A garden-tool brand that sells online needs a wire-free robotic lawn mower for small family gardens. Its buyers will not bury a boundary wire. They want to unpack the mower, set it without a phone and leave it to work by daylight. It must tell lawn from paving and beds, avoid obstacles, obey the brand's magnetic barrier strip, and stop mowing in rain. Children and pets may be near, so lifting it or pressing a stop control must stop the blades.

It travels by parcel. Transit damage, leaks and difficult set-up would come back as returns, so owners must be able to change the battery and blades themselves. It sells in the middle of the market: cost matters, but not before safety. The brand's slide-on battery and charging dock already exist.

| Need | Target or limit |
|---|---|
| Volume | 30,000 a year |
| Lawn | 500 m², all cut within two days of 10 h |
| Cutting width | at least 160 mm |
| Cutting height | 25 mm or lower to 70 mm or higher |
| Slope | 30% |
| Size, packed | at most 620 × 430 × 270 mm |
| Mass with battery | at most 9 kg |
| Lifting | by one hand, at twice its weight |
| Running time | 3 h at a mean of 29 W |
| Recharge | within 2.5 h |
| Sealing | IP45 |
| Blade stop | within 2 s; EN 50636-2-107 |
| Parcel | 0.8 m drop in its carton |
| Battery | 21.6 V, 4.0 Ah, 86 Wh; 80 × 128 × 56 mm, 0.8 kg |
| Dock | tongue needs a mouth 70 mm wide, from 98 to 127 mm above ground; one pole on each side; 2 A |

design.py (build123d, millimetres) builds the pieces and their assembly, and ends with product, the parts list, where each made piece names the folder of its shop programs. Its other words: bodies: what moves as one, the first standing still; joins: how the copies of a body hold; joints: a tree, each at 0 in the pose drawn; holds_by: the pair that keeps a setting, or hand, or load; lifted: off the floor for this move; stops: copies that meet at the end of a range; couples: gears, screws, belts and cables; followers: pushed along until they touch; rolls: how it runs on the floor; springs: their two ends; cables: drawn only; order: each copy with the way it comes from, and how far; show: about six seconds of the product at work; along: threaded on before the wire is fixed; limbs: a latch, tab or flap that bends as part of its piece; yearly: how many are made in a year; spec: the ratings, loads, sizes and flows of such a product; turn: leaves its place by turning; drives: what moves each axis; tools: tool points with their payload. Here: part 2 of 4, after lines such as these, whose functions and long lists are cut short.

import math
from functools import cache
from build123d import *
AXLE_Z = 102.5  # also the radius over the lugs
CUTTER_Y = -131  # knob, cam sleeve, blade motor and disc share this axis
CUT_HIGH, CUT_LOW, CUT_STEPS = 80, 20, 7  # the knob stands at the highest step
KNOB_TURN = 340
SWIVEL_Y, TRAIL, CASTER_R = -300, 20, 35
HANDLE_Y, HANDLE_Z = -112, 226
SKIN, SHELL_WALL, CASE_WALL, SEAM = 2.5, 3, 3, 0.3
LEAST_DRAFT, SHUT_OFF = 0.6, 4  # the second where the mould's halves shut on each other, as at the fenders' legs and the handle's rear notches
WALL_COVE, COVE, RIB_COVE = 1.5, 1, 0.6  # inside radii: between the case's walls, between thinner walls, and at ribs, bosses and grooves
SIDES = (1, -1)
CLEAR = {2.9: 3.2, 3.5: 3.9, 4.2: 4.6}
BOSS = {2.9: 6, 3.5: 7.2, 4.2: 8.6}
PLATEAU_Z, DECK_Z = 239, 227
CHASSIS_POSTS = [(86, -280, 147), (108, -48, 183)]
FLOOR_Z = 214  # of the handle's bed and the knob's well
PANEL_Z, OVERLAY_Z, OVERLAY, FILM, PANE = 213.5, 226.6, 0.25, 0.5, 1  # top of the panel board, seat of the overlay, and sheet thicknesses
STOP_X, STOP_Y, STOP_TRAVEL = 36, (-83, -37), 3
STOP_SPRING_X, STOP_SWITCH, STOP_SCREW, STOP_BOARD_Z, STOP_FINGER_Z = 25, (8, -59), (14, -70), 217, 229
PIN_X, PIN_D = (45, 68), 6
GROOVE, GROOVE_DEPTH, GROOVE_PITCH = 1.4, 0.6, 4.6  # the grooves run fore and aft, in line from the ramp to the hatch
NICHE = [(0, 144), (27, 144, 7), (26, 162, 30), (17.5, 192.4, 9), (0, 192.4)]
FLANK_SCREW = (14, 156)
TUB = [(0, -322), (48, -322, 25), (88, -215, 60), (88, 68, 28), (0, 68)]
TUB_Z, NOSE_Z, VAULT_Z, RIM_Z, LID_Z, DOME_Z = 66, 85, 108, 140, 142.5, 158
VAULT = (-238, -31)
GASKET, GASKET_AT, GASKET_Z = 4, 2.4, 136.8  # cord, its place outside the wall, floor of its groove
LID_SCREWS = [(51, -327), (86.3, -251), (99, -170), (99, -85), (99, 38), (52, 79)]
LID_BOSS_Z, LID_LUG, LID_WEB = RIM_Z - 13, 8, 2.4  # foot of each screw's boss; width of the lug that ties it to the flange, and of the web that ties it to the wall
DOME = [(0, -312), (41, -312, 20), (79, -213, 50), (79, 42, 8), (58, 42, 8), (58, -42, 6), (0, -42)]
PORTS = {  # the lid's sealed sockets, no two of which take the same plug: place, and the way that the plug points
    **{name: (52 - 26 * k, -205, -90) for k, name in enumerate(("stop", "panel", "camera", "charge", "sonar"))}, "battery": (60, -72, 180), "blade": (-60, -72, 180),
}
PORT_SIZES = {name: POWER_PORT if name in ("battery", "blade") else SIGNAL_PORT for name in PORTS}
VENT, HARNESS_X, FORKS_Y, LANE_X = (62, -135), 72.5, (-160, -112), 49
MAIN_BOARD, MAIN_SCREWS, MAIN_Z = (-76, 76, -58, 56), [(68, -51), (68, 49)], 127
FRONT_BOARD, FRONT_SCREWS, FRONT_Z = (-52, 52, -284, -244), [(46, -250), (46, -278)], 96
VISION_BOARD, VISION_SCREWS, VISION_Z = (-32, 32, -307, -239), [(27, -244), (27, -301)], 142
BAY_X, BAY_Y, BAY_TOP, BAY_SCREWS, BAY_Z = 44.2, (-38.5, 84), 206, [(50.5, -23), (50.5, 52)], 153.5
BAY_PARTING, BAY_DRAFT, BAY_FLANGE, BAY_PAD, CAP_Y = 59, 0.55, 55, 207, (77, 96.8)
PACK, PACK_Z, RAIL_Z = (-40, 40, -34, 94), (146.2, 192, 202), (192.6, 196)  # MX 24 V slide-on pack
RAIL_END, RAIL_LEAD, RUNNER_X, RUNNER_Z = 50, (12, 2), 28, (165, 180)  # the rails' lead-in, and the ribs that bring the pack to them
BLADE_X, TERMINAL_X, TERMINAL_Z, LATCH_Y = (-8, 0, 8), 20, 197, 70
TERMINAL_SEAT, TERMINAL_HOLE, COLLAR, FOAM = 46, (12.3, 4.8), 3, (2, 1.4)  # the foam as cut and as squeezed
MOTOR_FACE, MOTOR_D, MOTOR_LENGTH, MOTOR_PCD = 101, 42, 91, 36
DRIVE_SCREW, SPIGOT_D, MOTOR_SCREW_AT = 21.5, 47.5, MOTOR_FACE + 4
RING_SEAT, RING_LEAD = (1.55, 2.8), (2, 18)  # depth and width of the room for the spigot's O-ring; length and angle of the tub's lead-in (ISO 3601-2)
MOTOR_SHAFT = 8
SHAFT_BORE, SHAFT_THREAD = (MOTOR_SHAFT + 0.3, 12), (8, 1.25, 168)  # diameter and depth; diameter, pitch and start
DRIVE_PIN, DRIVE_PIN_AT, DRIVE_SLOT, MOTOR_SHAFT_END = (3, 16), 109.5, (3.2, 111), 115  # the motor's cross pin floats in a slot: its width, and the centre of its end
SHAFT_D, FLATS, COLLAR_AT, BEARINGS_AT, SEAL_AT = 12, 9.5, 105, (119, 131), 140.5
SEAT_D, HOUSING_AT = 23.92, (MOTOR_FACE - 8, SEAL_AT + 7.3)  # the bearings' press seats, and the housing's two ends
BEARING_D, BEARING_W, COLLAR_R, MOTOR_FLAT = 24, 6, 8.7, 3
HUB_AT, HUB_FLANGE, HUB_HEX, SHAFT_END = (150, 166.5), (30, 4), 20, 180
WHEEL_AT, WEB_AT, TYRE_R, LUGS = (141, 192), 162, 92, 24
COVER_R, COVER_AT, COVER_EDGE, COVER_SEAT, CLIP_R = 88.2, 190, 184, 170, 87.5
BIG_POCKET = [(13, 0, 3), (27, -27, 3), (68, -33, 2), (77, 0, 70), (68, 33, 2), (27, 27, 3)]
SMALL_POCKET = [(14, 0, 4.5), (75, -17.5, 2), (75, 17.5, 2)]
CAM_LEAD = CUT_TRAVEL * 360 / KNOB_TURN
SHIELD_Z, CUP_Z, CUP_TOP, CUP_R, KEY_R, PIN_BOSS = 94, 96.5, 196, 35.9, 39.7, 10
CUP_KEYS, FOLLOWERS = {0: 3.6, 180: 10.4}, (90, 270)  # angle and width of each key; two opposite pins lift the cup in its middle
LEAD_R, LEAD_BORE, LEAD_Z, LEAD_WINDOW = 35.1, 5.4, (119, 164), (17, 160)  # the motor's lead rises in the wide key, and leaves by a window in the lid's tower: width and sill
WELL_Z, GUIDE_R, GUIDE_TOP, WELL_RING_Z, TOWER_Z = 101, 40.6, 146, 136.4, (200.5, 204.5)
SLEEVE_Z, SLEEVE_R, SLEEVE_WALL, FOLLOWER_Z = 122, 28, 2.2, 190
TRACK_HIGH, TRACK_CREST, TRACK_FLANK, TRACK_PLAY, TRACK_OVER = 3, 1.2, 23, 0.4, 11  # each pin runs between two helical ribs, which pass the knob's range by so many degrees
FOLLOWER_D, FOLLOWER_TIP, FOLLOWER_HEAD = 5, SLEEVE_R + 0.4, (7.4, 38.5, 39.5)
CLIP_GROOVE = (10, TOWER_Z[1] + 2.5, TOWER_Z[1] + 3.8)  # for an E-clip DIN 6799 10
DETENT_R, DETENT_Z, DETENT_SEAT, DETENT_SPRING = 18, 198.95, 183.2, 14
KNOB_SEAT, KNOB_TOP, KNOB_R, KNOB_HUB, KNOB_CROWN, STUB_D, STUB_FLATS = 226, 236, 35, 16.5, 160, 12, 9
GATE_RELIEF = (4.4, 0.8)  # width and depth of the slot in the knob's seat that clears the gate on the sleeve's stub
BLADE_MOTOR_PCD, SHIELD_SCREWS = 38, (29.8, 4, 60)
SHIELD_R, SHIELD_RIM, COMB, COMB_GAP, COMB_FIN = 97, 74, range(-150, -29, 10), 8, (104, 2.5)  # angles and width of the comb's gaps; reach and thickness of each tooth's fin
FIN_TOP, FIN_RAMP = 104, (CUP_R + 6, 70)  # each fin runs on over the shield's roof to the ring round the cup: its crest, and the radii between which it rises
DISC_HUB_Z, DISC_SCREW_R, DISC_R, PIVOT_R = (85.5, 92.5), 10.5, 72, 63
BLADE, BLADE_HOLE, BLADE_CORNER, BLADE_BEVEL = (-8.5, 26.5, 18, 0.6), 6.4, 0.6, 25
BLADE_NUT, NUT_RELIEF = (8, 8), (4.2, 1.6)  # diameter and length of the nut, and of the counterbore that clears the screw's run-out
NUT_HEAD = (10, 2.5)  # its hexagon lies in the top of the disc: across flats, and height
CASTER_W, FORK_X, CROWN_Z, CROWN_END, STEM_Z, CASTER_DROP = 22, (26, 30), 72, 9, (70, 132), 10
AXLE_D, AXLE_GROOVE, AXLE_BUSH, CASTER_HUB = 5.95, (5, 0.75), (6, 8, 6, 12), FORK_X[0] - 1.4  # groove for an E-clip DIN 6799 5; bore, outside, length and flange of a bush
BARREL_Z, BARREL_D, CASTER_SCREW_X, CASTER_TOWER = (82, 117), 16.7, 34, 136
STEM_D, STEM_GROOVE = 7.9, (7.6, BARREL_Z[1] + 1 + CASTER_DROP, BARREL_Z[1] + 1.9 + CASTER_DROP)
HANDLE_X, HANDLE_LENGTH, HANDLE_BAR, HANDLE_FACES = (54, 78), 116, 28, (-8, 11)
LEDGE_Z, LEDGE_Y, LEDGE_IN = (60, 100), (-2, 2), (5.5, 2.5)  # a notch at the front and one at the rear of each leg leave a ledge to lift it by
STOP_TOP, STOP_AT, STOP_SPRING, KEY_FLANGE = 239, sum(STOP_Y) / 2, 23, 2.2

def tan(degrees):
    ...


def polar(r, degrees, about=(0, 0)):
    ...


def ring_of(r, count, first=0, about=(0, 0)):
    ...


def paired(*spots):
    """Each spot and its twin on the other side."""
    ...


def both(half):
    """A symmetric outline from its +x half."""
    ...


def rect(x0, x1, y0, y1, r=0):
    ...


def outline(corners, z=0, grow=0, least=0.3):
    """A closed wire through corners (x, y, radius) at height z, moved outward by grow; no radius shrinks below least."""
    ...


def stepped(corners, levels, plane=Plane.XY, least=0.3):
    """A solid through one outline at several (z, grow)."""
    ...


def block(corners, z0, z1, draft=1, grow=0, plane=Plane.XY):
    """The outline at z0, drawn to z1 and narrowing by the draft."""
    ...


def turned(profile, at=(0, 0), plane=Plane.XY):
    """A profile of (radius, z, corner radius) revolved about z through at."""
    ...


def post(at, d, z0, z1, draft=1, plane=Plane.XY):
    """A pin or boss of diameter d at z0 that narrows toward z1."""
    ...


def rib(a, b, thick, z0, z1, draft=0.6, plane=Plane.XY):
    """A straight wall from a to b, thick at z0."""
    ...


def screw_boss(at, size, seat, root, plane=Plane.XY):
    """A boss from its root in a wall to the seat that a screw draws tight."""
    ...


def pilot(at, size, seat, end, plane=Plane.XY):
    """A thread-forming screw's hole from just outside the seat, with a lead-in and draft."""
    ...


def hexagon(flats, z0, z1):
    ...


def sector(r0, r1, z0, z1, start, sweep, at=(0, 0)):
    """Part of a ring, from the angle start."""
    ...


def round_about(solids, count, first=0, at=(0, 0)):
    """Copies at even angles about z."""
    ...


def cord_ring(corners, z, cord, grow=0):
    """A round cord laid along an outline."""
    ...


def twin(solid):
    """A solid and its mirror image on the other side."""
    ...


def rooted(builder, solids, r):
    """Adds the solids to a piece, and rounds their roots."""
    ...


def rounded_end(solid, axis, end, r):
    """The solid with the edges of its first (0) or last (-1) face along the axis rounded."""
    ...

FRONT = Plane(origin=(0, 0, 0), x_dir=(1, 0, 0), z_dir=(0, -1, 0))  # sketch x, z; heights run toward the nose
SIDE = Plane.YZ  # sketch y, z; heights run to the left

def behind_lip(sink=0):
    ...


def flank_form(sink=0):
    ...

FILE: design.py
def housing_front(grow=0):
    """What the housing leaves open to the front, for the camera and the bezel's frame."""
    over_floor = block([(-368, 200), (-368, 162), (-371, 161.7), (-371, 152.2), (-378, 151.7), (-378.5, 140), (-410, 140), (-410, 200)], -50, 50, 0, grow, SIDE)
    return [block(both(NICHE), 367, 411, -SHUT_OFF, 0.9 + grow, FRONT) & over_floor]


@cache
def make_camera_housing():
    with BuildPart() as housing:
        add(flank_form())
        add(behind_lip(3.5), mode=Mode.INTERSECT)
        add(Compound([block(rect(-50, 50, z + 0.2, z + 2), 373.5, 400, -1, 0, FRONT) for z in (154, 158.8, 163.6, 168.4)]).cut(flank_form(1)), mode=Mode.SUBTRACT)
        add([flank_form(2.2), *housing_front()], mode=Mode.SUBTRACT)
        add(block(rect(-20, 20, 150.5, 161, 1), 368.5, 371, 0, 0, FRONT))  # screw tab
        add([post(at, CLEAR[2.9], 365, 375, 0, FRONT) for at in paired(FLANK_SCREW)], mode=Mode.SUBTRACT)
    return housing.part


# ---------------------------------------------------------------- tub, lid and battery bay
CUTTER = (0, CUTTER_Y)
AXLES = [Plane(origin=(0, 0, AXLE_Z), x_dir=(0, 1, 0), z_dir=(side, 0, 0)) for side in SIDES]
DRIVE_SCREWS = paired((DRIVE_SCREW, DRIVE_SCREW), (DRIVE_SCREW, -DRIVE_SCREW))
CASTER_SCREWS = paired((CASTER_SCREW_X, SWIVEL_Y))


def tub_form(sink=0):
    """The tub below its rim as one solid, sink under its outside."""
    front, rear = VAULT
    with BuildPart() as form:
        add(block(both(TUB), RIM_Z + sink, TUB_Z + sink, 1.2, -sink))
        add(block([(-340, 55), (-340, NOSE_Z), (front, NOSE_Z, 6), (front + 1.5, VAULT_Z, 4), (rear - 1.5, VAULT_Z, 4), (rear, 55)], -110, 110, 0, sink, SIDE), mode=Mode.SUBTRACT)
        walls = [edge for edge in form.edges(Select.NEW) if edge.center().Z > TUB_Z + sink + 0.1]
        fillet(walls + list(form.edges().group_by(Axis.Z)[0]), CASE_WALL + WALL_COVE - sink)
        add(post(CUTTER, 87.4 - 2 * sink, VAULT_Z + 1 + sink, WELL_Z + sink))
        if not sink:
            fillet(form.edges(Select.NEW), WALL_COVE)
    return form.part


def post_bores(grow=0):
    return [post((x, y), 11 + 2 * grow, RIM_Z - 30, seat - SHELL_WALL + grow, 0.7) for x, y, seat in paired(*CHASSIS_POSTS)]


def board_towers(grow=0):
    return [post(at, 8 + 2 * grow, TUB_Z - 1, MAIN_Z - 13 + grow, 1.2) for at in paired(MAIN_SCREWS[1])]


def blind_bores(grow=0):
    """What the tub leaves open from below: the room for the caster's barrel, and the holes of its screws."""
    return [
        rounded_end(post((0, SWIVEL_Y), BARREL_D + 0.22 + 2 * grow, NOSE_Z - 1, CASTER_TOWER + grow, LEAST_DRAFT), Axis.Z, -1, COVE),
        *(post(at, 5, NOSE_Z - 1, NOSE_Z + 10.5, 0) if grow else pilot(at, 3.5, NOSE_Z, NOSE_Z + 10) for at in CASTER_SCREWS),
    ]


def drive_bore(axle):
    """Pilots a drive's spigot, and squeezes its O-ring behind a lead-in with rounded edges."""
    r, (deep, wide), (run, angle) = SPIGOT_D / 2, RING_SEAT, RING_LEAD
    floor, mouth = MOTOR_FACE - run - wide, r + deep + 0.03 + run * tan(angle)
    lead_in = [(r + deep + 0.03, MOTOR_FACE - run, 2), (mouth, MOTOR_FACE, 0.3), (mouth + 0.5, MOTOR_FACE), (mouth + 0.5, MOTOR_FACE + 1)]
    return turned([(0, 80), (r, 80), (r + 0.2, floor), (r + deep, floor, 0.3), *lead_in, (0, MOTOR_FACE + 1)], plane=axle)


@cache
def lid_boss(at):
    """The boss of a lid screw stands outside the gasket, on a lug and a web."""
    wall = outline(both(TUB)).closest_points(Vertex(*at, 0))[0]
    out = (Vector(at) - wall).normalized()
    lug = rib(wall + out * (2 * GASKET_AT + 0.7), at, LID_LUG, RIM_Z, GASKET_Z - SKIN, 1)
    return [post(at, BOSS[3.5] + 2.4, RIM_Z, LID_BOSS_Z, 5), lug, rib(wall - out * CASE_WALL / 2, at, LID_WEB, RIM_Z, LID_BOSS_Z)]


def make_tub():
    rim, slots = both(TUB), [*((angle, PIN_BOSS / 2 + 0.5) for angle in FOLLOWERS), *((angle, wide / 2 + 0.25) for angle, wide in CUP_KEYS.items())]
    with BuildPart() as tub:
        add(tub_form())
        rooted(tub, block(rim, RIM_Z, GASKET_Z - SKIN, 1, 6.8), WALL_COVE)
        for (x, y, seat), root in zip(CHASSIS_POSTS, ((68, -273), (92, CHASSIS_POSTS[1][1]))):  # ears and posts that carry the shell
            across = Vector(root[1] - y, x - root[0]).normalized()
            ear = [rib(root, (x, y), 17, RIM_Z, RIM_Z - SKIN, 0), post((x, y), 17, RIM_Z - SKIN, seat, 1)]
            inner = Vector(root) + (Vector(root) - Vector(x, y)).normalized() * 6
            ear += [rib(inner + across * side * 7.3, Vector(x, y) + across * side * 7.3, 2.2, RIM_Z - 1, RIM_Z - 13, 1) for side in SIDES]
            add([solid for left in ear for solid in twin(left)])
        add([solid for at in paired(*LID_SCREWS) for solid in lid_boss(at)])
        for axle in AXLES:  # seats of the wheel drives
            rooted(tub, post((0, 0), 56.4, 85.5, MOTOR_FACE, 0.7, axle), COVE)
            add([screw_boss(at, 3.5, MOTOR_FACE, 85.5, axle) for at in DRIVE_SCREWS])
        add(tub_form(CASE_WALL), mode=Mode.SUBTRACT)
        add(stepped(rim, [(RIM_Z - 1.5, -CASE_WALL - 0.5), (RIM_Z + 0.5, 1.2 - CASE_WALL)]), mode=Mode.SUBTRACT)  # leads the lid's lip in, and clears its root
        add(rounded_end(block(rim, GASKET_Z, RIM_Z + 1, 0, 2 * GASKET_AT).cut(block(rim, GASKET_Z - 1, RIM_Z + 2, 0)), Axis.Z, 0, COVE), mode=Mode.SUBTRACT)
        # the well that guides the motor cup
        floor, ledge = VAULT_Z + CASE_WALL, WELL_Z + CASE_WALL
        outside = [(43, WELL_Z + 1), (43, VAULT_Z + 1), (46, VAULT_Z + 1), (46, floor), (43.7, floor, WALL_COVE), (43.4, 135), (42.25, 135), (42.15, GUIDE_TOP - 0.5), (41.8, GUIDE_TOP)]
        add(turned([(GUIDE_R - 0.4, ledge, WALL_COVE), (GUIDE_R - 2.5, ledge), (GUIDE_R - 2.5, WELL_Z + 1), *outside, (GUIDE_R, GUIDE_TOP)], CUTTER))
        guide = lambda half: block([(half, WELL_Z + 1), (half + 2.4, WELL_Z + 1), (half + 1.8, GUIDE_TOP - 2), (half, GUIDE_TOP - 2)], CUP_R - 1, GUIDE_R + 0.4, 0, 0, SIDE)  # all its draft is on its back
        add([Pos(*CUTTER) * Rot(0, 0, angle) * side for angle, half in slots for side in (guide(half), guide(half).mirror(Plane.XZ))])
        ways = [Pos(*CUTTER) * Rot(0, 0, angle) * block(rect(30, GUIDE_R, -half, half), WELL_Z - 1, VAULT_Z - 1, 0) & post(CUTTER, 2 * KEY_R + 0.6, WELL_Z - 2, VAULT_Z, 0) for angle, half in slots]
        add([post(CUTTER, 2 * CUP_R + 0.4, WELL_Z - 1, GUIDE_TOP, 0), *ways], mode=Mode.SUBTRACT)
        # the caster's closed tower
        gusset = block([(9.6, NOSE_Z + 1), (17, NOSE_Z + 1), (10, BARREL_Z[1]), (9.6, BARREL_Z[1])], -1, 1, 0, 0, FRONT)
        rooted(tub, post((0, SWIVEL_Y), 21.6, NOSE_Z + 1, CASTER_TOWER + 2.2, LEAST_DRAFT), COVE)
        add(round_about([gusset], 4, 45, (0, SWIVEL_Y)))
        add([screw_boss(at, 3.5, NOSE_Z + 12, NOSE_Z + 1) for at in CASTER_SCREWS])
        add(blind_bores(), mode=Mode.SUBTRACT)
        # seats of the boards, and forks for the front board's lead
        seats = [(at, MAIN_Z, VAULT_Z + 1) for at in paired(MAIN_SCREWS[0])] + [(at, MAIN_Z, MAIN_Z - 12) for at in paired(MAIN_SCREWS[1])] + [(at, FRONT_Z, NOSE_Z + 1) for at in paired(*FRONT_SCREWS)]
        rooted(tub, [tower & tub_form(1) for tower in board_towers(2.2)], COVE)
        add([screw_boss(at, 2.9, seat, root) for at, seat, root in seats])
        add([rib((x, y - 4), (x, y + 4), 2, VAULT_Z + 1, VAULT_Z + 20) for x in (HARNESS_X - 2.4, HARNESS_X + 2.4) for y in FORKS_Y])
        add([pilot(at, 2.9, seat, seat - 9) for at, seat, _ in seats] + [pilot(at, 3.5, RIM_Z, RIM_Z - 11) for at in paired(*LID_SCREWS)], mode=Mode.SUBTRACT)
        add([*post_bores(), *board_towers()], mode=Mode.SUBTRACT)
        add([post((x, y), CLEAR[4.2], seat - 4, seat + 1, 0) for x, y, seat in paired(*CHASSIS_POSTS)], mode=Mode.SUBTRACT)
        for axle in AXLES:
            add(drive_bore(axle), mode=Mode.SUBTRACT)
            add([pilot(at, 3.5, MOTOR_FACE, MOTOR_FACE - 11, axle) for at in DRIVE_SCREWS], mode=Mode.SUBTRACT)
    return tub.part


def make_gasket():
    return cord_ring(both(TUB)[1:4] + both(TUB)[5:], GASKET_Z + GASKET / 2, GASKET, GASKET_AT)


def lid_form(sink=0):
    """Dome and tower as one solid, sink under the outside."""
    under, top = TOWER_Z
    with BuildPart() as form:
        add(block(both(DOME), RIM_Z + 1 - sink, DOME_Z - sink, 4, -sink))
        fillet(form.edges().group_by(Axis.Z)[-1], 4.5 - sink)
        add(turned([(0, 150), (45.4 - sink, 150), (44.8 - sink, top - (top - under) * sink / CASE_WALL, 4.5 - sink), (0, top - (top - under) * sink / CASE_WALL)], CUTTER))
        if not sink:
            fillet(form.edges(Select.NEW), WALL_COVE)
    return form.part


def lead_window():
    """The blade motor's lead and its plug pass here, out of the well and onto the lid."""
    wide, sill = LEAD_WINDOW
    return Pos(*CUTTER) * block(rect(-50, -LEAD_R, -wide / 2, wide / 2, 2), sill, TOWER_Z[1] + 1, -SHUT_OFF)


@cache
def make_lid():
    under, top = TOWER_Z
    with BuildPart() as lid:
        add([block(both(TUB), RIM_Z, LID_Z, 0, 7.5), *(post(at, 11, RIM_Z, LID_Z, 0) for at in paired(*LID_SCREWS))])
        rooted(lid, lid_form(), WALL_COVE)
        add(lid_form(CASE_WALL), mode=Mode.SUBTRACT)
        add(turned([(44.3, 135.3), (45.9, 135.3), (46.2, DOME_Z - CASE_WALL, WALL_COVE), (48.5, DOME_Z - CASE_WALL), (48.5, DOME_Z - 1.5), (42.38, DOME_Z - 1.5), (42.52, WELL_RING_Z + 1.5), (43.82, WELL_RING_Z + 1.5), (43.85, 136)], CUTTER))  # skirt over the well's O-ring
        rooted(lid, block(both(TUB), RIM_Z + 1, RIM_Z - 10, 1.2, -3.4).cut(block(both(TUB), RIM_Z + 2, RIM_Z - 11, -LEAST_DRAFT, -5.9)), COVE)  # lip that pilots in the tub, and keeps the flange flat on the gasket
        rooted(lid, [screw_boss(at, 3.5, bay_flange(at[1] + 2)[0], LID_Z - 1) for at in paired(*BAY_SCREWS)] + [screw_boss(at, 2.9, VISION_Z, DOME_Z - 1.5) for at in paired(*VISION_SCREWS)], RIB_COVE)
        add([pilot(at, 3.5, bay_flange(at[1] + 2)[0], LID_Z - 0.7) for at in paired(*BAY_SCREWS)] + [pilot(at, 2.9, VISION_Z, DOME_Z - CASE_WALL) for at in paired(*VISION_SCREWS)], mode=Mode.SUBTRACT)
        add([post(at, CLEAR[3.5], RIM_Z - 1, LID_Z + 1, 0) for at in paired(*LID_SCREWS)], mode=Mode.SUBTRACT)
        add([post(port[:2], PORT_SIZES[name][1] + 0.2, DOME_Z - 4, DOME_Z + 1, 0) for name, port in PORTS.items()], mode=Mode.SUBTRACT)
        add([post(VENT, 6, DOME_Z - 4, DOME_Z + 1, 0), lead_window()], mode=Mode.SUBTRACT)
        # bearing of the cam sleeve, the track of its stop peg, and a dimple for each step
        add([post(CUTTER, STUB_D + 0.3, under - 1, top + 1, 0), sector(22.2, 27.8, under - 1, under + 2, 175, KNOB_TURN + 10, CUTTER)], mode=Mode.SUBTRACT)
        with Locations(*((*polar(DETENT_R, 270 + k * KNOB_TURN / (CUT_STEPS - 1), CUTTER), DETENT_Z - 0.1) for k in range(CUT_STEPS))):
            Sphere(2.6, mode=Mode.SUBTRACT)
    return lid.part


def bay_flange(y):
    """Underside and top of the bay's tapering flange at y."""
    half = 1.8 - (BAY_PARTING - y) * tan(BAY_DRAFT)
    return BAY_Z - half, BAY_Z + half


def bay_room(grow=0):
    return block(rect(-BAY_X, BAY_X, LID_Z, BAY_TOP, 4), -BAY_Y[1] - 1, -BAY_Y[0] - SKIN + grow, 0.5, grow - 1.9, FRONT)


def bay_openings(grow=0):
    """What a slide forms from above: screw holes, and the window for the pack's latch."""
    return [*(post(at, CLEAR[3.5] + 2 * grow, BAY_Z - 2.5, BAY_Z + 4, 0) for at in paired(*BAY_SCREWS)), block(rect(-8, 8, LATCH_Y - 4, LATCH_Y + 3.3), 202, 208, 0, grow)]

@cache
def make_battery_bay():
    (front, mouth), (low, high) = BAY_Y, RAIL_Z
    roof = BAY_TOP - 1.9 - (mouth - front) * tan(0.5)  # inside, where the rails begin
    rail = [(21, low), (28.4, low), (28.4, roof, RIB_COVE), (32, roof), (32, BAY_TOP + 2), (21.4, BAY_TOP + 2), (21.4, roof), (25, roof, RIB_COVE), (25, high, RIB_COVE), (21, high)]
    under, over = bay_flange(BAY_PARTING)
    flange = [(BAY_X - 4, under - 4), (BAY_X, under - 4), (BAY_X, under, COVE), (BAY_FLANGE, under), (BAY_FLANGE, over), (BAY_X, over, COVE), (BAY_X, over + 4), (BAY_X - 4, over + 4)]
    (run, ease), floor, flank = RAIL_LEAD, PACK_Z[0] - 0.1, PACK[1] + 0.3
    lead_in = [
        Solid.extrude(Face(FRONT * outline(rect(18, 25.6, high - 0.6, high + 4, 1.4), run - RAIL_END)), (0, run + 1, -0.7 * ease)),
        block([(21.6, RAIL_END - run), (21.6 + ease, RAIL_END + 1), (20, RAIL_END + 1)], low - 1, high + 1, 0),
    ]
    tapering = lambda *sides: block(rect(*sides), -front - 1, 1 - mouth, 0.52, 0, FRONT)
    runners = [  # only the narrow crests of the two on the floor have no draft, so that the pack lies level
        block([(front + 1, LID_Z + 1), (mouth - 1, LID_Z + 1), (mouth - 1, floor - ease), (mouth - run, floor), (front + 1, floor)], 0, BAY_X, 0, 0, SIDE) & tapering(RUNNER_X - 1.35, RUNNER_X + 1.35, LID_Z - 2, floor + 3),
        *(block([(BAY_X - 1.3, front + 1), (BAY_X - 1.3, mouth - 1), (flank + ease + 0.2, mouth - 1), (flank - 1, mouth - 1.5 * run), (flank - 1, front + 1)], z - 3, z + 3, 0) & tapering(flank, BAY_X + 2, z - 1.35, z + 1.35) for z in RUNNER_Z),
    ]
    with BuildPart() as bay:
        add(rounded_end(stepped(rect(-BAY_X, BAY_X, LID_Z, BAY_TOP, 4), [(-mouth, -0.3), (-BAY_PARTING, 0), (-front, (front - BAY_PARTING) * tan(BAY_DRAFT))], FRONT), Axis.Y, 0, SKIN))
        add(twin(block(flange, -BAY_PARTING, 30, BAY_DRAFT, 0, FRONT)))
        add(rounded_end(bay_room(), Axis.Y, 0, COVE), mode=Mode.SUBTRACT)
        add(twin(block(rail, -front - 1, -RAIL_END, 0.5, 0, FRONT).cut(block(rect(0, 60, BAY_TOP - 1.5, 220), -100, 50, 0, 0, FRONT), *lead_in)))  # the pack's slide rails
        add([solid for left in runners for solid in twin(left)])  # carry and centre the pack from the mouth on
        add(block(rect(-13, 13, BAY_TOP - 1, BAY_PAD), -BAY_PARTING, 0.3 - CAP_Y[0], 0, 0, FRONT))  # seat of the film over the latch's window
        terminals, opening = paired((TERMINAL_X, TERMINAL_Z)), FRONT * Pos(0, TERMINAL_Z)
        add([*(screw_boss(at, 2.9, TERMINAL_SEAT, -front - 1, FRONT) for at in terminals), opening * block(terminal_outline(COLLAR), -front - 2, TERMINAL_SEAT - FOAM[1])])
        add([*(pilot(at, 2.9, TERMINAL_SEAT, 37.5, FRONT) for at in terminals), opening * block(terminal_outline(), 35, TERMINAL_SEAT, -LEAST_DRAFT), *bay_openings()], mode=Mode.SUBTRACT)
    return bay.part


def terminal_outline(grow=0):
    x, z = (half + grow for half in TERMINAL_HOLE)
    return rect(-x, x, -z, z, 0.5 + grow / 2)


def make_terminal_gasket():
    with BuildPart() as gasket:
        add(block(terminal_outline(COLLAR + 0.5), 0, FOAM[0], 0))
        add(block(terminal_outline(), -1, 3, 0), mode=Mode.SUBTRACT)
    return gasket.part


LATCH_FILM = rect(-12, 12, -7, 7, 2)


def make_latch_film():
    with BuildPart() as film:
        add(block(LATCH_FILM, 0, FILM, 0))
    return film.part


def cap_form(sink=0):
    """The cap that is pushed over the bay's mouth, sink under its outside."""
    lip, back = CAP_Y
    return stepped(rect(-BAY_X, BAY_X, LID_Z, BAY_TOP, 4), [(sink - back, -1.3 - sink * 0.9), (-BAY_Y[1] - 1, 1.3 - sink), (-lip - 1.5, 1.4 - sink), (sink / 2 - lip, 1.45 - sink / 2)], FRONT)


def make_battery_cap():
    with BuildPart() as cap:
        add([cap_form(), block(rect(-10, 10, 159, 161.5, 1), 1 - CAP_Y[1], -CAP_Y[1] - 8, 2, 0, FRONT)])  # with a tab to pull it by
        add(cap_form(2), mode=Mode.SUBTRACT)
    return cap.part


# ---------------------------------------------------------------- wheel drive; z runs outward along the axle
def make_drive_housing():
    face, seat, r = MOTOR_FACE, SEAT_D / 2, SPIGOT_D / 2
    (first, second), (start, end), (deep, _), (run, angle) = BEARINGS_AT, HOUSING_AT, RING_SEAT, RING_LEAD
    ring = face - run
    with BuildPart() as housing:
        add([block(rect(-27, 27, -27, 27, 5.5), face, face + 3, 0), post((0, 0), 56, face, face + 3, 0)])
        shoulder = [(r, ring, 0.3), (r + deep - 0.2, ring), (r + deep - 0.2 + run * tan(angle), face, RIB_COVE)]  # keeps the O-ring past the tub's lead-in
        add(turned([(21.7, start), (r - 0.6, start), (r - 0.05, start + 1), *shoulder, (26.6, face), (26.6, face + 1), (20.9, face + 1), (20.9, face), (21.6, face, RIB_COVE)]))
        rooted(housing, post((0, 0), 30.4, face + 2, end, 0.6), COVE)
        add([post(at, 7, face + 2, MOTOR_SCREW_AT) for at in ring_of(MOTOR_PCD / 2, 4)])  # seat the motor's screws clear of that root
        add(round_about([rib((13, 0), (27, 0), 2.2, face + 2, second) & turned([(0, face + 2), (25.5, face + 2), (14.3, second), (0, second)])], 4, 45))
        bore = [(12.7, face - 1), (12.5, first - 1.5), (seat, first), (seat, first + BEARING_W), (10.6, first + BEARING_W), (10.7, second), (seat, second), (seat, second + BEARING_W), (12.1, end - 0.7), (12.6, end), (12.6, end + 1)]
        add(turned([(0, face - 1), *bore, (0, end + 1)]), mode=Mode.SUBTRACT)
        add([post(at, 5.7, face - 1, face + 0.8, 0) for at in ring_of(MOTOR_PCD / 2, 4)], mode=Mode.SUBTRACT)  # an O-ring seals each motor screw
        with Locations((0, 0, face + 3)):
            with PolarLocations(MOTOR_PCD / 2, 4):
                Cylinder(1.65, 6.2, mode=Mode.SUBTRACT)
            with Locations(*DRIVE_SCREWS):
                Cylinder(CLEAR[3.5] / 2, 6.2, mode=Mode.SUBTRACT)
    return housing.part


def shaft_profile():
    """Radius and z along the wheel shaft, from its collar to its threaded end."""
    r, clip, end = SHAFT_D / 2, BEARINGS_AT[1] + BEARING_W, HUB_AT[1] - 0.5
    return [(COLLAR_R - 0.5, COLLAR_AT), (COLLAR_R, COLLAR_AT + 0.5), (COLLAR_R, BEARINGS_AT[0] - 1), (7.7, BEARINGS_AT[0]), (r, BEARINGS_AT[0]), (r, clip), (5.75, clip), (5.75, clip + 1.1), (r, clip + 1.1), (r, end - 1.5), (r - 0.9, end), (4, end), (4, SHAFT_END - 0.8), (3.2, SHAFT_END)]


def make_wheel_shaft():
    r, floor, (slot, end) = SHAFT_BORE[0] / 2, COLLAR_AT + SHAFT_BORE[1], DRIVE_SLOT
    with BuildPart() as shaft:
        add(turned([(0, floor + 0.6 * r), (r, floor), (r, COLLAR_AT + 0.7), (r + 0.7, COLLAR_AT), *shaft_profile(), (0, SHAFT_END)]))
        add(twin(block(rect(FLATS / 2, 8, -8, 8), HUB_AT[0], HUB_AT[1], 0)), mode=Mode.SUBTRACT)
        with BuildSketch(SIDE):
            with Locations((0, COLLAR_AT)):
                SlotCenterToCenter(2 * (end - COLLAR_AT), slot, rotation=90)
        extrude(amount=COLLAR_R + 1, both=True, mode=Mode.SUBTRACT)
    return shaft.part


def hub_bore(z0, z1):
    return post((0, 0), SHAFT_D + 0.1, z0, z1, 0) & block(rect(-FLATS / 2 - 0.05, FLATS / 2 + 0.05, -8, 8), z0, z1, 0)


def hub_hexagon(z0, z1, grow=0):
    return block([(*at, 1) for at in ring_of(HUB_HEX / math.sqrt(3), 6)], z0, z1, 0, grow)


def make_wheel_hub():
    (start, end), (flange, thick) = HUB_AT, HUB_FLANGE
    with BuildPart() as hub:
        add([post((0, 0), flange, start, start + thick, 0), hub_hexagon(start + thick, end)])
        add(hub_bore(start - 1, end + 1), mode=Mode.SUBTRACT)
    return hub.part


def clip_windows(grow=0):
    """The ways by which the mould reaches under the cover's clips."""
    low, high = WHEEL_AT[0] - 1, WHEEL_AT[1] - 5 + grow
    leaning = block(rect(CLIP_R - 4.5, TYRE_R, -3.8, 3.8), high, low, -SHUT_OFF, grow)
    return round_about([leaning & block(rect(70, TYRE_R - 2.45, -9, 9), low, high, 0.5, grow)], 6)


@cache
def make_wheel():
    (inner, outer), r, seat = WHEEL_AT, TYRE_R, HUB_AT[0] + HUB_FLANGE[1]

    def lug(end, way):
        section = lambda z, tip, half: outline([(r - 1.5, -half), (tip, 2.2 - half, 0.4), (tip, half - 2.2, 0.4), (r - 1.5, half)], z)
        return Solid.make_loft([section(WEB_AT, AXLE_Z, 3.3), section(end - 3 * way, AXLE_Z - 0.3, 3.05), section(end, AXLE_Z - 3.5, 3)], ruled=True)

    with BuildPart() as wheel:
        add(turned([(r - 2.7, inner), (r - 0.2, inner), (r, WEB_AT), (r - 0.3, outer), (r - 2.9, outer), (r - 3.3, WEB_AT + 1.5), (14, WEB_AT + 1.5), (14, HUB_AT[1]), (0, HUB_AT[1]), (0, seat), (14.2, seat), (14.4, WEB_AT - 1.5), (r - 3, WEB_AT - 1.5)]))
        add([*round_about([lug(outer, 1)], LUGS), *round_about([lug(inner, -1)], LUGS, 180 / LUGS)])
        add(round_about([rib((13, 0), (r - 2, 0), 2.2, WEB_AT - 1, seat + 0.5, 1)], 12, 15))
        add(turned([(50.8, WEB_AT + 1), (53.2, WEB_AT + 1), (53, COVER_SEAT), (51, COVER_SEAT)]))  # seat of the cover
        clip = block([(CLIP_R - 3.5, -3, 2.9), (r - 2, -3), (r - 2, 3), (CLIP_R - 3.5, 3, 2.9)], outer - 5, outer, 2)
        add(round_about([clip.cut(post((0, 0), 2 * CLIP_R - 8, outer - 4, outer + 1, -20))], 6))  # clips, each with a lead-in
        add([hub_hexagon(seat - 1, outer, 0.1), *clip_windows()], mode=Mode.SUBTRACT)
    return wheel.part


def flared(pocket, z):
    """A pocket's back, with a rounded root where it hangs from a wall at z."""
    with BuildPart() as back:
        add(pocket)
        rooted(back, [post((0, 0), 2 * COVER_R + 20, z, z + 5, 0)], COVE)
        split(bisect_by=Plane.XY.offset(z), keep=Keep.BOTTOM)
    return back.part


def cover_pockets(sink=0):
    """A large, stepped pocket and a small one, with rounded floors."""
    face, floor, r = COVER_AT, COVER_SEAT + 2, COVE + sink / 2
    with BuildPart() as big:
        add(stepped(BIG_POCKET, [(floor - sink, sink - 3.5), (face + 2, sink + 0.4)], least=r + 0.2))
        add(block([(0, -40), (45, -40), (22, 0, 3), (45, 40), (0, 40)], floor - 9, face - 8 - sink, 6, -sink), mode=Mode.SUBTRACT)
        fillet(big.edges().filter_by(Plane.XY).filter_by_position(Axis.Z, floor - sink - 1, face - 1), r)
    small = stepped(SMALL_POCKET, [(floor + 3 - sink, sink - 3.8), (face + 2, sink + 0.4)], least=r + 0.1)
    pockets = big.part, rounded_end(small, Axis.Z, 0, r)
    return [flared(pocket, face - sink) for pocket in pockets] if sink else pockets


def cover_form(sink=0):
    """The wheel cover as one solid, sink under its face."""
    face, floor = COVER_AT, COVER_SEAT + 2
    r, (big, small) = COVER_R - sink, cover_pockets(sink)
    with BuildPart() as form:
        add(turned([(0, floor - 6 - sink), (r + 0.2, floor - 6 - sink), (r, face + 1 - sink, 0.8), (COVER_R - 2.6 - sink * 0.2, face + 1 - sink), (COVER_R - 4, face - 2 - sink, COVE), (79.5, face - 2 - sink, COVE), (78, face - sink, sink), (0, face - sink)]))
        add([*round_about([big], 3), *round_about([small], 3, 60)], mode=Mode.SUBTRACT)
        add(round_about([post((CLIP_R - 0.5, 0), 8.6 + 2 * sink, WHEEL_AT[1] - 5.2 - sink, face + 3, -8)], 6), mode=Mode.SUBTRACT)
    return form.part


@cache
def make_wheel_cover():
    with BuildPart() as cover:
        add(cover_form())
        add(cover_form(2), mode=Mode.SUBTRACT)
        add(turned(rect(80, 95, 160, COVER_EDGE)), mode=Mode.SUBTRACT)
        add(round_about([block(rect(CLIP_R - 2.9, 95, -3.4, 3.4), 175, 195, 0)], 6), mode=Mode.SUBTRACT)  # leaves a ledge under each clip
    return cover.part


# ---------------------------------------------------------------- cutter; z as at the highest step
def lead_entry(grow=0):
    """Where the motor's lead enters the key; it also drains the cup."""
    window = block(rect(-LEAD_R - 1, -29, -4.2, 4.2), CUP_Z - 1, LEAD_Z[0], SHUT_OFF - 0.5, grow) & block(rect(2 - LEAD_R, -20, -9, 9), CUP_Z - 2, LEAD_Z[0] + 1, LEAST_DRAFT, grow)
    return block(rect(-LEAD_R - 3.2, 2.6 - LEAD_R, -3.4, 3.4), CUP_Z - 1, LEAD_Z[0], LEAST_DRAFT, grow).fuse(window)


def lead_channel(grow=0):
    """The lead is pressed past two lips into the key's bore, and bends out through the slot above it."""
    (low, high), top = LEAD_Z, CUP_TOP + 1
    return [
        post((-LEAD_R, 0), LEAD_BORE + 2 * grow, low - 0.5, high + 1, -0.55), block(rect(-LEAD_R, -29, -2, 2), low - 0.5, high + 1, -0.55, grow),
        block(rect(-KEY_R - 1, -29, -3.2, 3.2), high, top, -0.55, grow),
    ]


FOLLOWER_PLANES = [Plane(origin=(0, 0, FOLLOWER_Z), x_dir=(0, 0, 1), z_dir=(*polar(1, angle), 0)) for angle in FOLLOWERS]


def follower_holes():
    return [post((0, 0), FOLLOWER_D - 0.05, 32.5, KEY_R, 0, plane) for plane in FOLLOWER_PLANES]


def make_motor_cup():
    r, floor = CUP_R, CUP_Z + 3
    bosses, wide = ring_of(*SHIELD_SCREWS), CUP_KEYS[180] / 2
    with BuildPart() as cup:
        add(turned([(9.1, floor), (9.1, CUP_Z), (10, CUP_Z, RIB_COVE), (10.2, CUP_Z - 3), (11.8, CUP_Z - 3), (12, CUP_Z, RIB_COVE), (r, CUP_Z), (r, CUP_TOP), (r - 2.2, CUP_TOP), (r - 3.15, floor, WALL_COVE)]))
        add([Rot(0, 0, angle) * block(rect(r - 1.6, KEY_R + 1, -key / 2, key / 2), CUP_Z, CUP_TOP, 0) & post((0, 0), 2 * KEY_R, CUP_Z, CUP_TOP, 0) for angle, key in CUP_KEYS.items()])
        add(block(rect(0.8 - r, -31.6, -wide, wide), floor - 1, LEAD_Z[1], 0.55))
        add([post((0, 0), PIN_BOSS, r - 1.6, FOLLOWER_HEAD[1], 1, plane) for plane in FOLLOWER_PLANES])
        add([screw_boss(at, 3.5, floor + 10, floor - 1) for at in bosses])
        add([*(pilot(at, 3.5, CUP_Z, floor + 8.3) for at in bosses), lead_entry(), *lead_channel(), *follower_holes()], mode=Mode.SUBTRACT)
        with Locations((0, 0, floor)), PolarLocations(BLADE_MOTOR_PCD / 2, 4, 45):
            Cylinder(1.65, 8, mode=Mode.SUBTRACT)
    return cup.part


def nose_radius(r):
    """Of the follower's cone, so far from the cutter's axis."""
    return FOLLOWER_D / 2 - (FOLLOWER_TIP + TRACK_HIGH - r) * tan(TRACK_FLANK)


def follower_profile():
    head, seat, top = FOLLOWER_HEAD
    return [(0, FOLLOWER_TIP), (nose_radius(FOLLOWER_TIP), FOLLOWER_TIP), (FOLLOWER_D / 2, FOLLOWER_TIP + TRACK_HIGH), (FOLLOWER_D / 2, seat), (head / 2, seat), (head / 2, top - 0.3), (head / 2 - 0.3, top), (0, top)]


def make_follower_pin():
    with BuildPart() as pin:
        add(turned(follower_profile()))
    return pin.part


def track_rib(side):
    """The helical rib over (1) or under (-1) the first follower pin. Its upper end is cut on a slant, for the mould's jaw."""
    root, crest = SLEEVE_R - 0.6, SLEEVE_R + TRACK_HIGH
    near = lambda r: nose_radius(r) * math.hypot(1, CAM_LEAD / math.tau / r) + TRACK_PLAY * (side > 0)
    corners = [(root, near(root)), (crest, near(crest)), (crest, near(crest) + TRACK_CREST), (root, near(crest) + TRACK_CREST + (crest - root) * tan(TRACK_FLANK))]
    at = lambda angle: Pos(0, 0, FOLLOWER_Z + (angle - FOLLOWERS[0]) * CAM_LEAD / 360) * Rot(0, 0, angle)
    first, last = FOLLOWERS[0] - KNOB_TURN - TRACK_OVER, FOLLOWERS[0] + TRACK_OVER
    helix = Solid.make_loft([at(first + (last - first) * k / 48) * (Plane.XZ * outline([(r, side * z) for r, z in corners])) for k in range(49)])
    return helix.cut(at(last) * block([(root - 1, 0.1), (crest + 1, -2.5), (crest + 1, 1), (root - 1, 1)], -9, 9, 0))


def sleeve_room(grow=0):
    return post((0, 0), 2 * (SLEEVE_R - SLEEVE_WALL + grow), SLEEVE_Z - 1, TOWER_Z[0] - 3 + grow, 0.52)


def sleeve_pocket(grow=0):
    return post((0, -DETENT_R), 5.2 + 2 * grow, DETENT_SEAT - grow, TOWER_Z[0] - 1.5 * (grow > 0), -0.5)


def knob_stub(z0, z1, grow=0):
    return post((0, 0), STUB_D + 2 * grow, z0, z1, 0.6) & block(rect(-STUB_FLATS / 2, STUB_FLATS / 2, -7, 7), z0, z1, 0.6, grow)


@cache
def make_cam_sleeve():
    top, r, (groove, low, high) = TOWER_Z[0] - 0.3, STUB_D / 2, CLIP_GROOVE
    with BuildPart() as sleeve:
        add(post((0, 0), 2 * SLEEVE_R, SLEEVE_Z, top, 0))
        add(round_about([track_rib(side) for side in SIDES], len(FOLLOWERS)))
        add(rounded_end(sleeve_room(), Axis.Z, -1, WALL_COVE), mode=Mode.SUBTRACT)
        add(turned([(0, top - 1), (r, top - 1), (r, low), (groove / 2, low), (groove / 2, high), (r, high), (r, 210), (0, 210)]))
        add([knob_stub(210, KNOB_SEAT), sleeve_pocket(1.8), sector(22.6, 27.2, top - 1, top + 2, 175, 10)])
        add([sleeve_pocket(), post((0, 0), 5.5, top - 4, 211, 1), pilot((0, 0), 3.5, KNOB_SEAT, KNOB_SEAT - 11.5)], mode=Mode.SUBTRACT)
    return sleeve.part


def knob_form(sink=0):
    lobe = [(KNOB_HUB + 1.6, -60, 13), (KNOB_HUB, -36, 2), (KNOB_R, -10.5, 2 + sink), (KNOB_R, 10.5, 2 + sink), (KNOB_HUB, 36, 2)]  # a round hub and three tapering spokes
    plan = [(*polar(r, 90 + 120 * k + angle), corner) for k in range(3) for r, angle, corner in lobe]
    crown = Pos(0, 0, KNOB_TOP + 0.3 - KNOB_CROWN) * Rot(90, 0, 0) * Solid.make_sphere(KNOB_CROWN - sink).rotate(Axis.Z, -90)
    return stepped(plan, [(FLOOR_Z + 3 - sink, 0.4 - sink), (KNOB_TOP + 1, -0.8 - sink)]) & crown


def make_knob():
    with BuildPart() as knob:
        add(knob_form())
        fillet(knob.faces().filter_by(GeomType.SPHERE)[0].edges(), 1)
        rooted(knob, post((0, 0), 2 * KNOB_R + 6, FLOOR_Z + 2, FLOOR_Z + 4, 0), COVE)
        add(turned([(KNOB_R + 0.65, FLOOR_Z + 1), (KNOB_R + 5, FLOOR_Z + 1), (KNOB_R + 5, FLOOR_Z + 6), (KNOB_R + 0.4, FLOOR_Z + 6)]), mode=Mode.SUBTRACT)
        room = knob_form(2)
        add(room.fillet(COVE, room.faces().filter_by(GeomType.SPHERE)[0].edges()), mode=Mode.SUBTRACT)
        rooted(knob, post((0, 0), 24, KNOB_TOP - 3.4, KNOB_TOP - 1, 0), RIB_COVE)
        rooted(knob, post((0, 0), STUB_D + 4.4, 211, KNOB_TOP - 2, -0.6), COVE)
        add(block(rect(-GATE_RELIEF[0] / 2, GATE_RELIEF[0] / 2, -5.7, 5.7, 1), KNOB_SEAT - 1, KNOB_SEAT + GATE_RELIEF[1]), mode=Mode.SUBTRACT)
        add([knob_stub(210, KNOB_SEAT, 0.08), post((0, 0), CLEAR[3.5], 220, 230, 0), post((0, 0), 8.6, KNOB_SEAT + SKIN, KNOB_TOP, -1), post((0, 0), 11.6, KNOB_TOP - 4.4, KNOB_TOP, 0), post((0, 0), 22.4, KNOB_TOP - 1.4, KNOB_TOP + 1, 0)], mode=Mode.SUBTRACT)
        add([block([(24, KNOB_TOP - 2.1), (32, KNOB_TOP - 3.5), (32, KNOB_TOP), (24, KNOB_TOP)], x - 0.6, x + 0.6, 0, 0, SIDE) for x in (-1.8, 1.8)], mode=Mode.SUBTRACT)  # pointer
    return knob.part


def make_knob_cap():
    with BuildPart() as cap:
        add(turned([(0, 1.8), (10.5, 1.8), (11, 1.2), (11, 0), (5.83, 0), (5.83, -1.4), (6.05, -2), (5.5, -2.9), (4, -2.9), (3.9, 0), (0, 0)]))  # the bead grips in the knob
    return cap.part


def shield_form(sink=0):
    top = SHIELD_Z + SKIN - sink
    return turned([(0, SHIELD_RIM - sink), (SHIELD_R - sink, SHIELD_RIM - sink), (SHIELD_R - 1.2 - sink, top, 8 - sink), (0, top)])


def shield_gaps(grow=0):
    """The comb through which grass enters at the front."""
    half = COMB_GAP / 2
    return [Rot(0, 0, angle) * block([(-half - 0.8, 70), (half + 0.8, 70), (half, 85, 3), (-half, 85, 3)], 88, 100, 0, grow, SIDE) for angle in COMB]


def make_shield():
    (reach, thick), (root, crest) = COMB_FIN, FIN_RAMP
    profile = [(0, SHIELD_RIM), (reach, SHIELD_RIM), (reach - 1, FIN_TOP, 11), (crest, FIN_TOP, 10), (root, CUP_Z + 1.5), (0, CUP_Z + 1.5)]
    fin = rib((root, 0), (reach + 1, 0), thick, SHIELD_RIM, FIN_TOP + 1) & turned(profile)
    with BuildPart() as shield:
        add(shield_form())
        add([Rot(0, 0, angle + COMB.step / 2) * fin for angle in COMB[:-1]])  # each tooth bears the wheels' whole push
        add([shield_form(SKIN), post((0, 0), 46, 90, 100, 0), post((-LEAD_R, 0), 4, 90, 100, 0), *shield_gaps()], mode=Mode.SUBTRACT)
        add(turned([(CUP_R + 5, CUP_Z - 1), (CUP_R + 7, CUP_Z - 1), (CUP_R + 6.9, CUP_Z + 2), (CUP_R + 5.1, CUP_Z + 2)]))
        add(round_about([rib((CUP_R + 6, 0), (86, 0), 1.6, CUP_Z - 1, CUP_Z + 1.5)], 12, 15))
        add([post(at, CLEAR[3.5], 90, 100, 0) for at in ring_of(*SHIELD_SCREWS)], mode=Mode.SUBTRACT)
    return shield.part


def disc_hub_profile():
    low, high = DISC_HUB_Z
    return [(5.6, low - SKIN), (6, low - SKIN + 0.4), (6, low), (14.6, low), (15, low + 0.4), (15, high), (8.5, high), (8.5, CUP_Z - 0.9), (8.1, CUP_Z - 0.5)]


def make_disc_hub():
    low, high = DISC_HUB_Z
    with BuildPart() as hub:
        add(turned([(MOTOR_SHAFT / 2, low - SKIN), *disc_hub_profile(), (MOTOR_SHAFT / 2, CUP_Z - 0.5)]))
        add([*(post(at, 3, low - 1, high + 1, 0) for at in ring_of(DISC_SCREW_R, 3, 60)), post((0, (low + high) / 2), 4, 2, 16, 0, SIDE)], mode=Mode.SUBTRACT)
    return hub.part


def disc_line(rise):
    """The dished disc's underside, raised."""
    return [(0, DISC_HUB_Z[0] - SKIN + rise), (19, DISC_HUB_Z[0] - SKIN + rise, 8), (30, 86.5 + rise, 10), (40, 86.5 + rise, 10), (54, CUT_HIGH + 1 + rise, 8)]


def make_disc():
    under, pivots = CUT_HIGH + 1, ring_of(PIVOT_R, 3, 30)
    head = under + BLADE_NUT[1] - NUT_HEAD[1]
    with BuildPart() as disc:
        add(turned([*disc_line(0), (DISC_R, under), (DISC_R - 0.2, under + 6), (DISC_R - 2.2, under + 6), (DISC_R - 2.4, under + SKIN), *disc_line(SKIN)[::-1]]))
        add([*(post(at, 15.6, under + 1, under + BLADE_NUT[1], 1.5) for at in pivots), *round_about([rib((PIVOT_R, 0), (DISC_R - 1.5, 0), 9, under + 1, under + 6)], 3, 30)])
        add([*(post(at, BLADE_NUT[0] - 0.08, under - 1, head + 1, 0) for at in pivots), *round_about([Pos(PIVOT_R, 0) * hexagon(NUT_HEAD[0] + 0.1, head, head + 5)], 3, 30)], mode=Mode.SUBTRACT)
        add([post((0, 0), 12.1, 80, 90, 0), *(post(at, 3.3, 80, 90, 0) for at in ring_of(DISC_SCREW_R, 3, 60))], mode=Mode.SUBTRACT)
    return disc.part


def make_blade():
    heel, tip, width, thick = BLADE
    run = thick / tan(BLADE_BEVEL)
    with BuildPart() as blade:
        with BuildSketch():
            with Locations(((heel + tip) / 2, 0)):
                RectangleRounded(tip - heel, width, BLADE_CORNER)
            Circle(BLADE_HOLE / 2, mode=Mode.SUBTRACT)
        extrude(amount=thick)
        add([block([(side * width / 2, 0), (side * (width / 2 - 2 * run), 2 * thick), (side * (width / 2 + 1), 2 * thick), (side * (width / 2 + 1), 0)], heel - 1, tip + 1, 0, 0, SIDE) for side in SIDES], mode=Mode.SUBTRACT)
    return blade.part


BLADE_SCREW = [(0, -7), (2, -7), (2, 0), (3, 0), (3, 1.3), (4.8, 1.3), (4.8, 2.8), (3.8, 3.8), (0, 3.8)]
BLADE_SOCKET, BLADE_RUN_OUT = (3, 1.8), 1  # across flats and floor; plain shank under the shoulder


def make_blade_screw():
    with BuildPart() as screw:
        add(turned(BLADE_SCREW))
        add(block(ring_of(BLADE_SOCKET[0] / math.sqrt(3), 6), BLADE_SOCKET[1], 4, 0), mode=Mode.SUBTRACT)
    return screw.part


def make_blade_nut():
    (d, length), (relief, depth) = BLADE_NUT, NUT_RELIEF
    with BuildPart() as nut:
        add([turned([(0, 0), (d / 2 - 0.4, 0), (d / 2, -0.4), (d / 2, -length), (0, -length)]), hexagon(NUT_HEAD[0], NUT_HEAD[1] - length, -length)])
        add(turned([(0, 0), (relief / 2, 0), (relief / 2, -depth), (2, -depth), (2, -length), (0, -length)]), mode=Mode.SUBTRACT)
    return nut.part


# ---------------------------------------------------------------- caster; the origin lies on the ground under the swivel
def make_caster_housing():
    (low, top), x, seat = BARREL_Z, CASTER_SCREW_X, 4.96
    with BuildPart() as housing:
        add([block(both([(0, -14, 20), (x + 5, -5, 5), (x + 5, 5, 5), (0, 14, 20)]), low, NOSE_Z, 0), post((0, 0), BARREL_D, NOSE_Z, top, LEAST_DRAFT)])
        add(turned([(0, low), (seat + 0.2, low), (seat, low + 3), (seat, low + 9), (4.6, low + 10), (4.5, (low + top) / 2), (4.6, top - 10), (seat, top - 9), (seat, top - 3), (seat + 0.2, top), (0, top)]), mode=Mode.SUBTRACT)
        add([post(at, CLEAR[3.5], low - 1, top, 0) for at in paired((x, 0))], mode=Mode.SUBTRACT)
    return housing.part


def fork_holes():
    return [post((TRAIL, CASTER_R), 6.2, side * (FORK_X[0] - 1), side * (FORK_X[1] + 2), 0, SIDE) for side in SIDES]


def make_caster_fork():
    (inner, outer), top = FORK_X, CROWN_Z + 3.5
    leg = block([(-12, CROWN_Z), (TRAIL + 7, CASTER_R - 24, 8), (TRAIL + 10, CROWN_Z)], inner - 1, outer + 1, 0, 0, SIDE)
    crown = [(0, -12), (outer + 0.2, -12), (outer + 0.2, TRAIL + 10), (inner - 2, TRAIL + 10), (inner - 4, CROWN_END, 8), (0, CROWN_END)]  # open over the wheel, so that clippings fall off
    with BuildPart() as fork:
        add(twin(leg & block([(inner, 20), (outer - 0.4, 20), (outer + 0.2, CROWN_Z), (inner - 0.5, CROWN_Z)], -40, 20, 0, 0, FRONT)))
        add([block(both(crown), CROWN_Z, top, 3), post((0, 0), 15.6, CROWN_Z, BARREL_Z[0] - 1, 1)])
        add([rib((side * 5, a), (side * (inner + 1), b), 2.2, top - 1, top + 3, 1) for side in SIDES for a, b in ((-5, -9), (5, 5))])
        add([rib((side * (inner + 1), -10), (side * (inner + 1), TRAIL + 7), 2.2, top - 1, top + 3, 1) for side in SIDES])
        add([post((0, 0), STEM_D, STEM_Z[0] - 1, NOSE_Z, 0), *fork_holes()], mode=Mode.SUBTRACT)
    return fork.part


def stem_profile():
    (low, top), r = STEM_Z, STEM_D / 2
    return [(0, low), (5.2, low), (5.7, low + 0.5), (5.7, CROWN_Z), (r, CROWN_Z), (r, top - 0.5), (r - 0.5, top), (0, top)]


def make_caster_stem():
    with BuildPart() as stem:
        add(turned(stem_profile()))
        add(turned(rect(STEM_GROOVE[0] / 2, STEM_D, *STEM_GROOVE[1:])), mode=Mode.SUBTRACT)
    return stem.part


def caster_form(sink=0):
    r, w = CASTER_R - sink, CASTER_W - sink
    return turned([(0, -sink), (r, -sink), (r - 1.2, w - 3.5, 13 - sink), (12, w), (0, w)])


def make_caster_half():
    seat, floor = AXLE_BUSH[1] / 2 - 0.04, CASTER_HUB - AXLE_BUSH[2]
    with BuildPart() as half:
        add(caster_form())
        add([caster_form(SKIN), *(turned([(ring - 0.6, z), (ring + 0.6, z - 0.2), (ring + 0.7, 24), (ring - 0.7, 24)]) for ring, z in ((13.5, 21.2), (16.5, 20.7), (19.5, 20.2), (22.5, 19.7)))], mode=Mode.SUBTRACT)
        add(post((0, 0), 12.6, CASTER_HUB, 0, 0.6))
        add([*(post((0, side * 21), 4.4, 0, 18.3, -0.6) for side in SIDES), post((0, 21), 2, 0, -2.5, 2)])  # a peg and its socket locate the other half
        add([turned([(0, -1), (3.4, -1), (3.6, floor), (seat, floor), (seat, CASTER_HUB - 2), (seat + 0.2, CASTER_HUB), (0, CASTER_HUB)]), post((0, -21), 2.2, -1, 3.5)], mode=Mode.SUBTRACT)
    return half.part


# ---------------------------------------------------------------- handle and controls
def handle_form(sink=0):
    """The handle about its pivot, upright; sink gives the hollow that opens to the rear."""
    (inner, outer), (front, rear), top = HANDLE_X, HANDLE_FACES, HANDLE_LENGTH
    foot = -11 if sink else -20
    frame = both([(0, top), (outer - 5, top, 2), (outer, top - 5, 2), (outer, foot), (0, foot)])
    gap = rect(-inner, inner, -30, top - HANDLE_BAR, 7)
    levels = lambda way, edge: [(-rear - sink, way * -sink), (-front - 4.5 - sink / 2, way * (-sink - 0.25)), (-front - sink, way * (-edge - sink / 2))]
    return stepped(frame, levels(1, 5), FRONT).cut(stepped(gap, [(-rear - 4, sink - 0.05), *levels(-1, 2.5)[1:], (-front + 1, 2.6 + sink)], FRONT))


HANDLE_PIN = [(0, PIN_X[0]), (PIN_D / 2 - 0.5, PIN_X[0]), (PIN_D / 2, PIN_X[0] + 0.5), (PIN_D / 2, PIN_X[1]), (0, PIN_X[1])]


def make_handle_pin():
    with BuildPart() as pin:
        add(turned(HANDLE_PIN))
    return pin.part


def handle_pins():
    """The knurled pins, as they lie in the mould."""
    return twin(turned(HANDLE_PIN, plane=SIDE))


def handle_side():
    """The handle seen from the side: its heel stands on the deck when it is upright."""
    (front, rear), top, heel = HANDLE_FACES, HANDLE_LENGTH, FLOOR_Z - HANDLE_Z
    return block([(front - 1, top + 1), (front - 1, -8, 1), (-6.5, heel), (1, heel + 7.5 * tan(SHUT_OFF), 3), (rear - 3.5, -7.5, 8), (rear, 0, 8), (rear, top + 1)], -110, 110, 0, 0, SIDE)


def handle_notches(grow=0):
    """The left leg's notches, at its front and at its rear."""
    outer, (front, rear) = HANDLE_X[1], HANDLE_FACES
    runs = ((-LEDGE_Y[0] - grow, 2 - front), (grow - LEDGE_Y[1], -2 - rear))
    return [block(rect(outer - depth, outer + 2, *LEDGE_Z, 1), *run, -lean, grow, FRONT) for depth, run, lean in zip(LEDGE_IN, runs, (2, SHUT_OFF))]

@cache
def make_handle():
    (inner, outer), (front, rear), top = HANDLE_X, HANDLE_FACES, HANDLE_LENGTH
    grip = [block(rect(x - 0.9, x + 0.9, top - HANDLE_BAR - 1, top + 1), -rear - 1, -front + 1, -0.6, -0.15, FRONT) for x in (GROOVE_PITCH * k for k in range(-9, 10))]
    backing = [handle_notches(2.5)[0], block(rect(outer - LEDGE_IN[1], outer + 2, *LEDGE_Z, 1), -front, -rear - 1, LEAST_DRAFT, 3, FRONT)]
    with BuildPart() as handle:
        add(handle_form())
        add(handle_side(), mode=Mode.INTERSECT)
        add(handle_form(3).cut(*(wall for left in backing for wall in twin(left))), mode=Mode.SUBTRACT)
        add([web & handle_side() for web in twin(rib((PIN_X[1] - 4, -9.5), (PIN_X[1] - 4, 26), 3.4, -front - 2, -rear, 1, FRONT))])  # stiffens the pivot
        add(twin(block([(front + 2, -5.7), (5.5, -5.5, 5.4), (5.5, 5.5, 5.4), (front + 2, 5.7)], inner + 2, PIN_X[1] + 2.5, 0, 0, SIDE)))  # boss round the pin
        add([seat & handle_side() for seat in twin(block([(-6, -6, 5.9), (rear + 1, -6.3), (rear + 1, 6.3), (-6, 6, 5.9)], inner, inner + 2.7, 0, 0, SIDE))])  # seat of the wave washer
        ribs = [rib((side * (inner + 1.5), z), (side * (outer - 1.5), z + 16 * way), 2, -front - 3, -rear + 1, 1, FRONT) for side in SIDES for z, way in ((20, 1), (54, -1), (56, 1), (92, -1))]
        ribs += [rib((x, top - HANDLE_BAR + 1.5), (x, top - 1.5), 2, -front - 3, -rear + 1, 1, FRONT) for x in (-48.3, -25.3, 2.3, 25.3, 48.3)]
        add([web & handle_form(1.2) for web in ribs])
        add(Compound(grip).cut(Pos(0, 0.8) * handle_core()), mode=Mode.SUBTRACT)
        add([*(notch for left in handle_notches() for notch in twin(left)), *handle_pins()], mode=Mode.SUBTRACT)
    return handle.part


def handle_core():
    """The floor of the grip's grooves."""
    (front, rear), top = HANDLE_FACES, HANDLE_LENGTH
    low = top - HANDLE_BAR
    return block([(rear + 2, low + 0.7), (front + 4.5, low + 1), (front, low + 3.2, 2), (front, top - 5.5, 2), (front + 4.5, top - 1), (rear + 2, top - 0.7)], -50, 50, 0, 0, SIDE)


def key_form(sink=0):
    (front, rear), low, r = STOP_Y, DECK_Z - SKIN - KEY_FLANGE - sink, 0 if sink else 2
    rows = [(rect(-STOP_X, STOP_X, front, rear, r), low, -sink), (rect(-STOP_X, STOP_X, front, rear, r), 231 - sink * 0.7, -sink - 0.3), (rect(-31, 31, -64, rear - 3.5, r), STOP_TOP - sink, -sink * 0.4)]
    return Solid.make_loft([outline(*row) for row in rows], ruled=True)


def make_stop_key():
    (front, rear), under = STOP_Y, DECK_Z - SKIN
    with BuildPart() as key:
        add([key_form(), block(rect(-STOP_X - 2, STOP_X + 2, front + 4, rear - 4), under - KEY_FLANGE, under, 0)])
        room = key_form(2)
        add(room.fillet(COVE, room.edges() - room.edges().group_by(Axis.Z)[0]), mode=Mode.SUBTRACT)
        # legs that end the stroke, cups for the springs, and a finger for each switch
        add([rib((x, y - 3), (x, y + 3), 1.8, under - 1, FLOOR_Z + STOP_TRAVEL, 1) for x, y in paired((STOP_X - 1, front + 5.2), (STOP_X - 1, rear - 5.2))])
        springs = paired((STOP_SPRING_X, STOP_AT))
        add([post(at, 11, STOP_TOP - 1.5, 232) for at in springs] + [rib((x, y - 4), (x, y + 7), 2.2, STOP_TOP - 1.5, STOP_FINGER_Z, 1) for x, y in STOP_SWITCHES])
        add(rib((5 - STOP_SPRING_X, STOP_AT), (STOP_SPRING_X - 5, STOP_AT), 1.6, STOP_TOP - 1.5, 232.5, 1))
        add([post(at, 8.5, 231, FLOOR_Z + STOP_SPRING) for at in springs], mode=Mode.SUBTRACT)
    return key.part


def dial_socket(z0, z1):
    """Grips the encoder's 6 mm shaft with its 4.5 flat."""
    return (post((0, 0), 5.94, z0, z1, 0) & block(rect(-4, 4, -4, 1.47), z0, z1, 0)).fuse(post((0, 0), 6.5, z0, z1 - 5, 2))
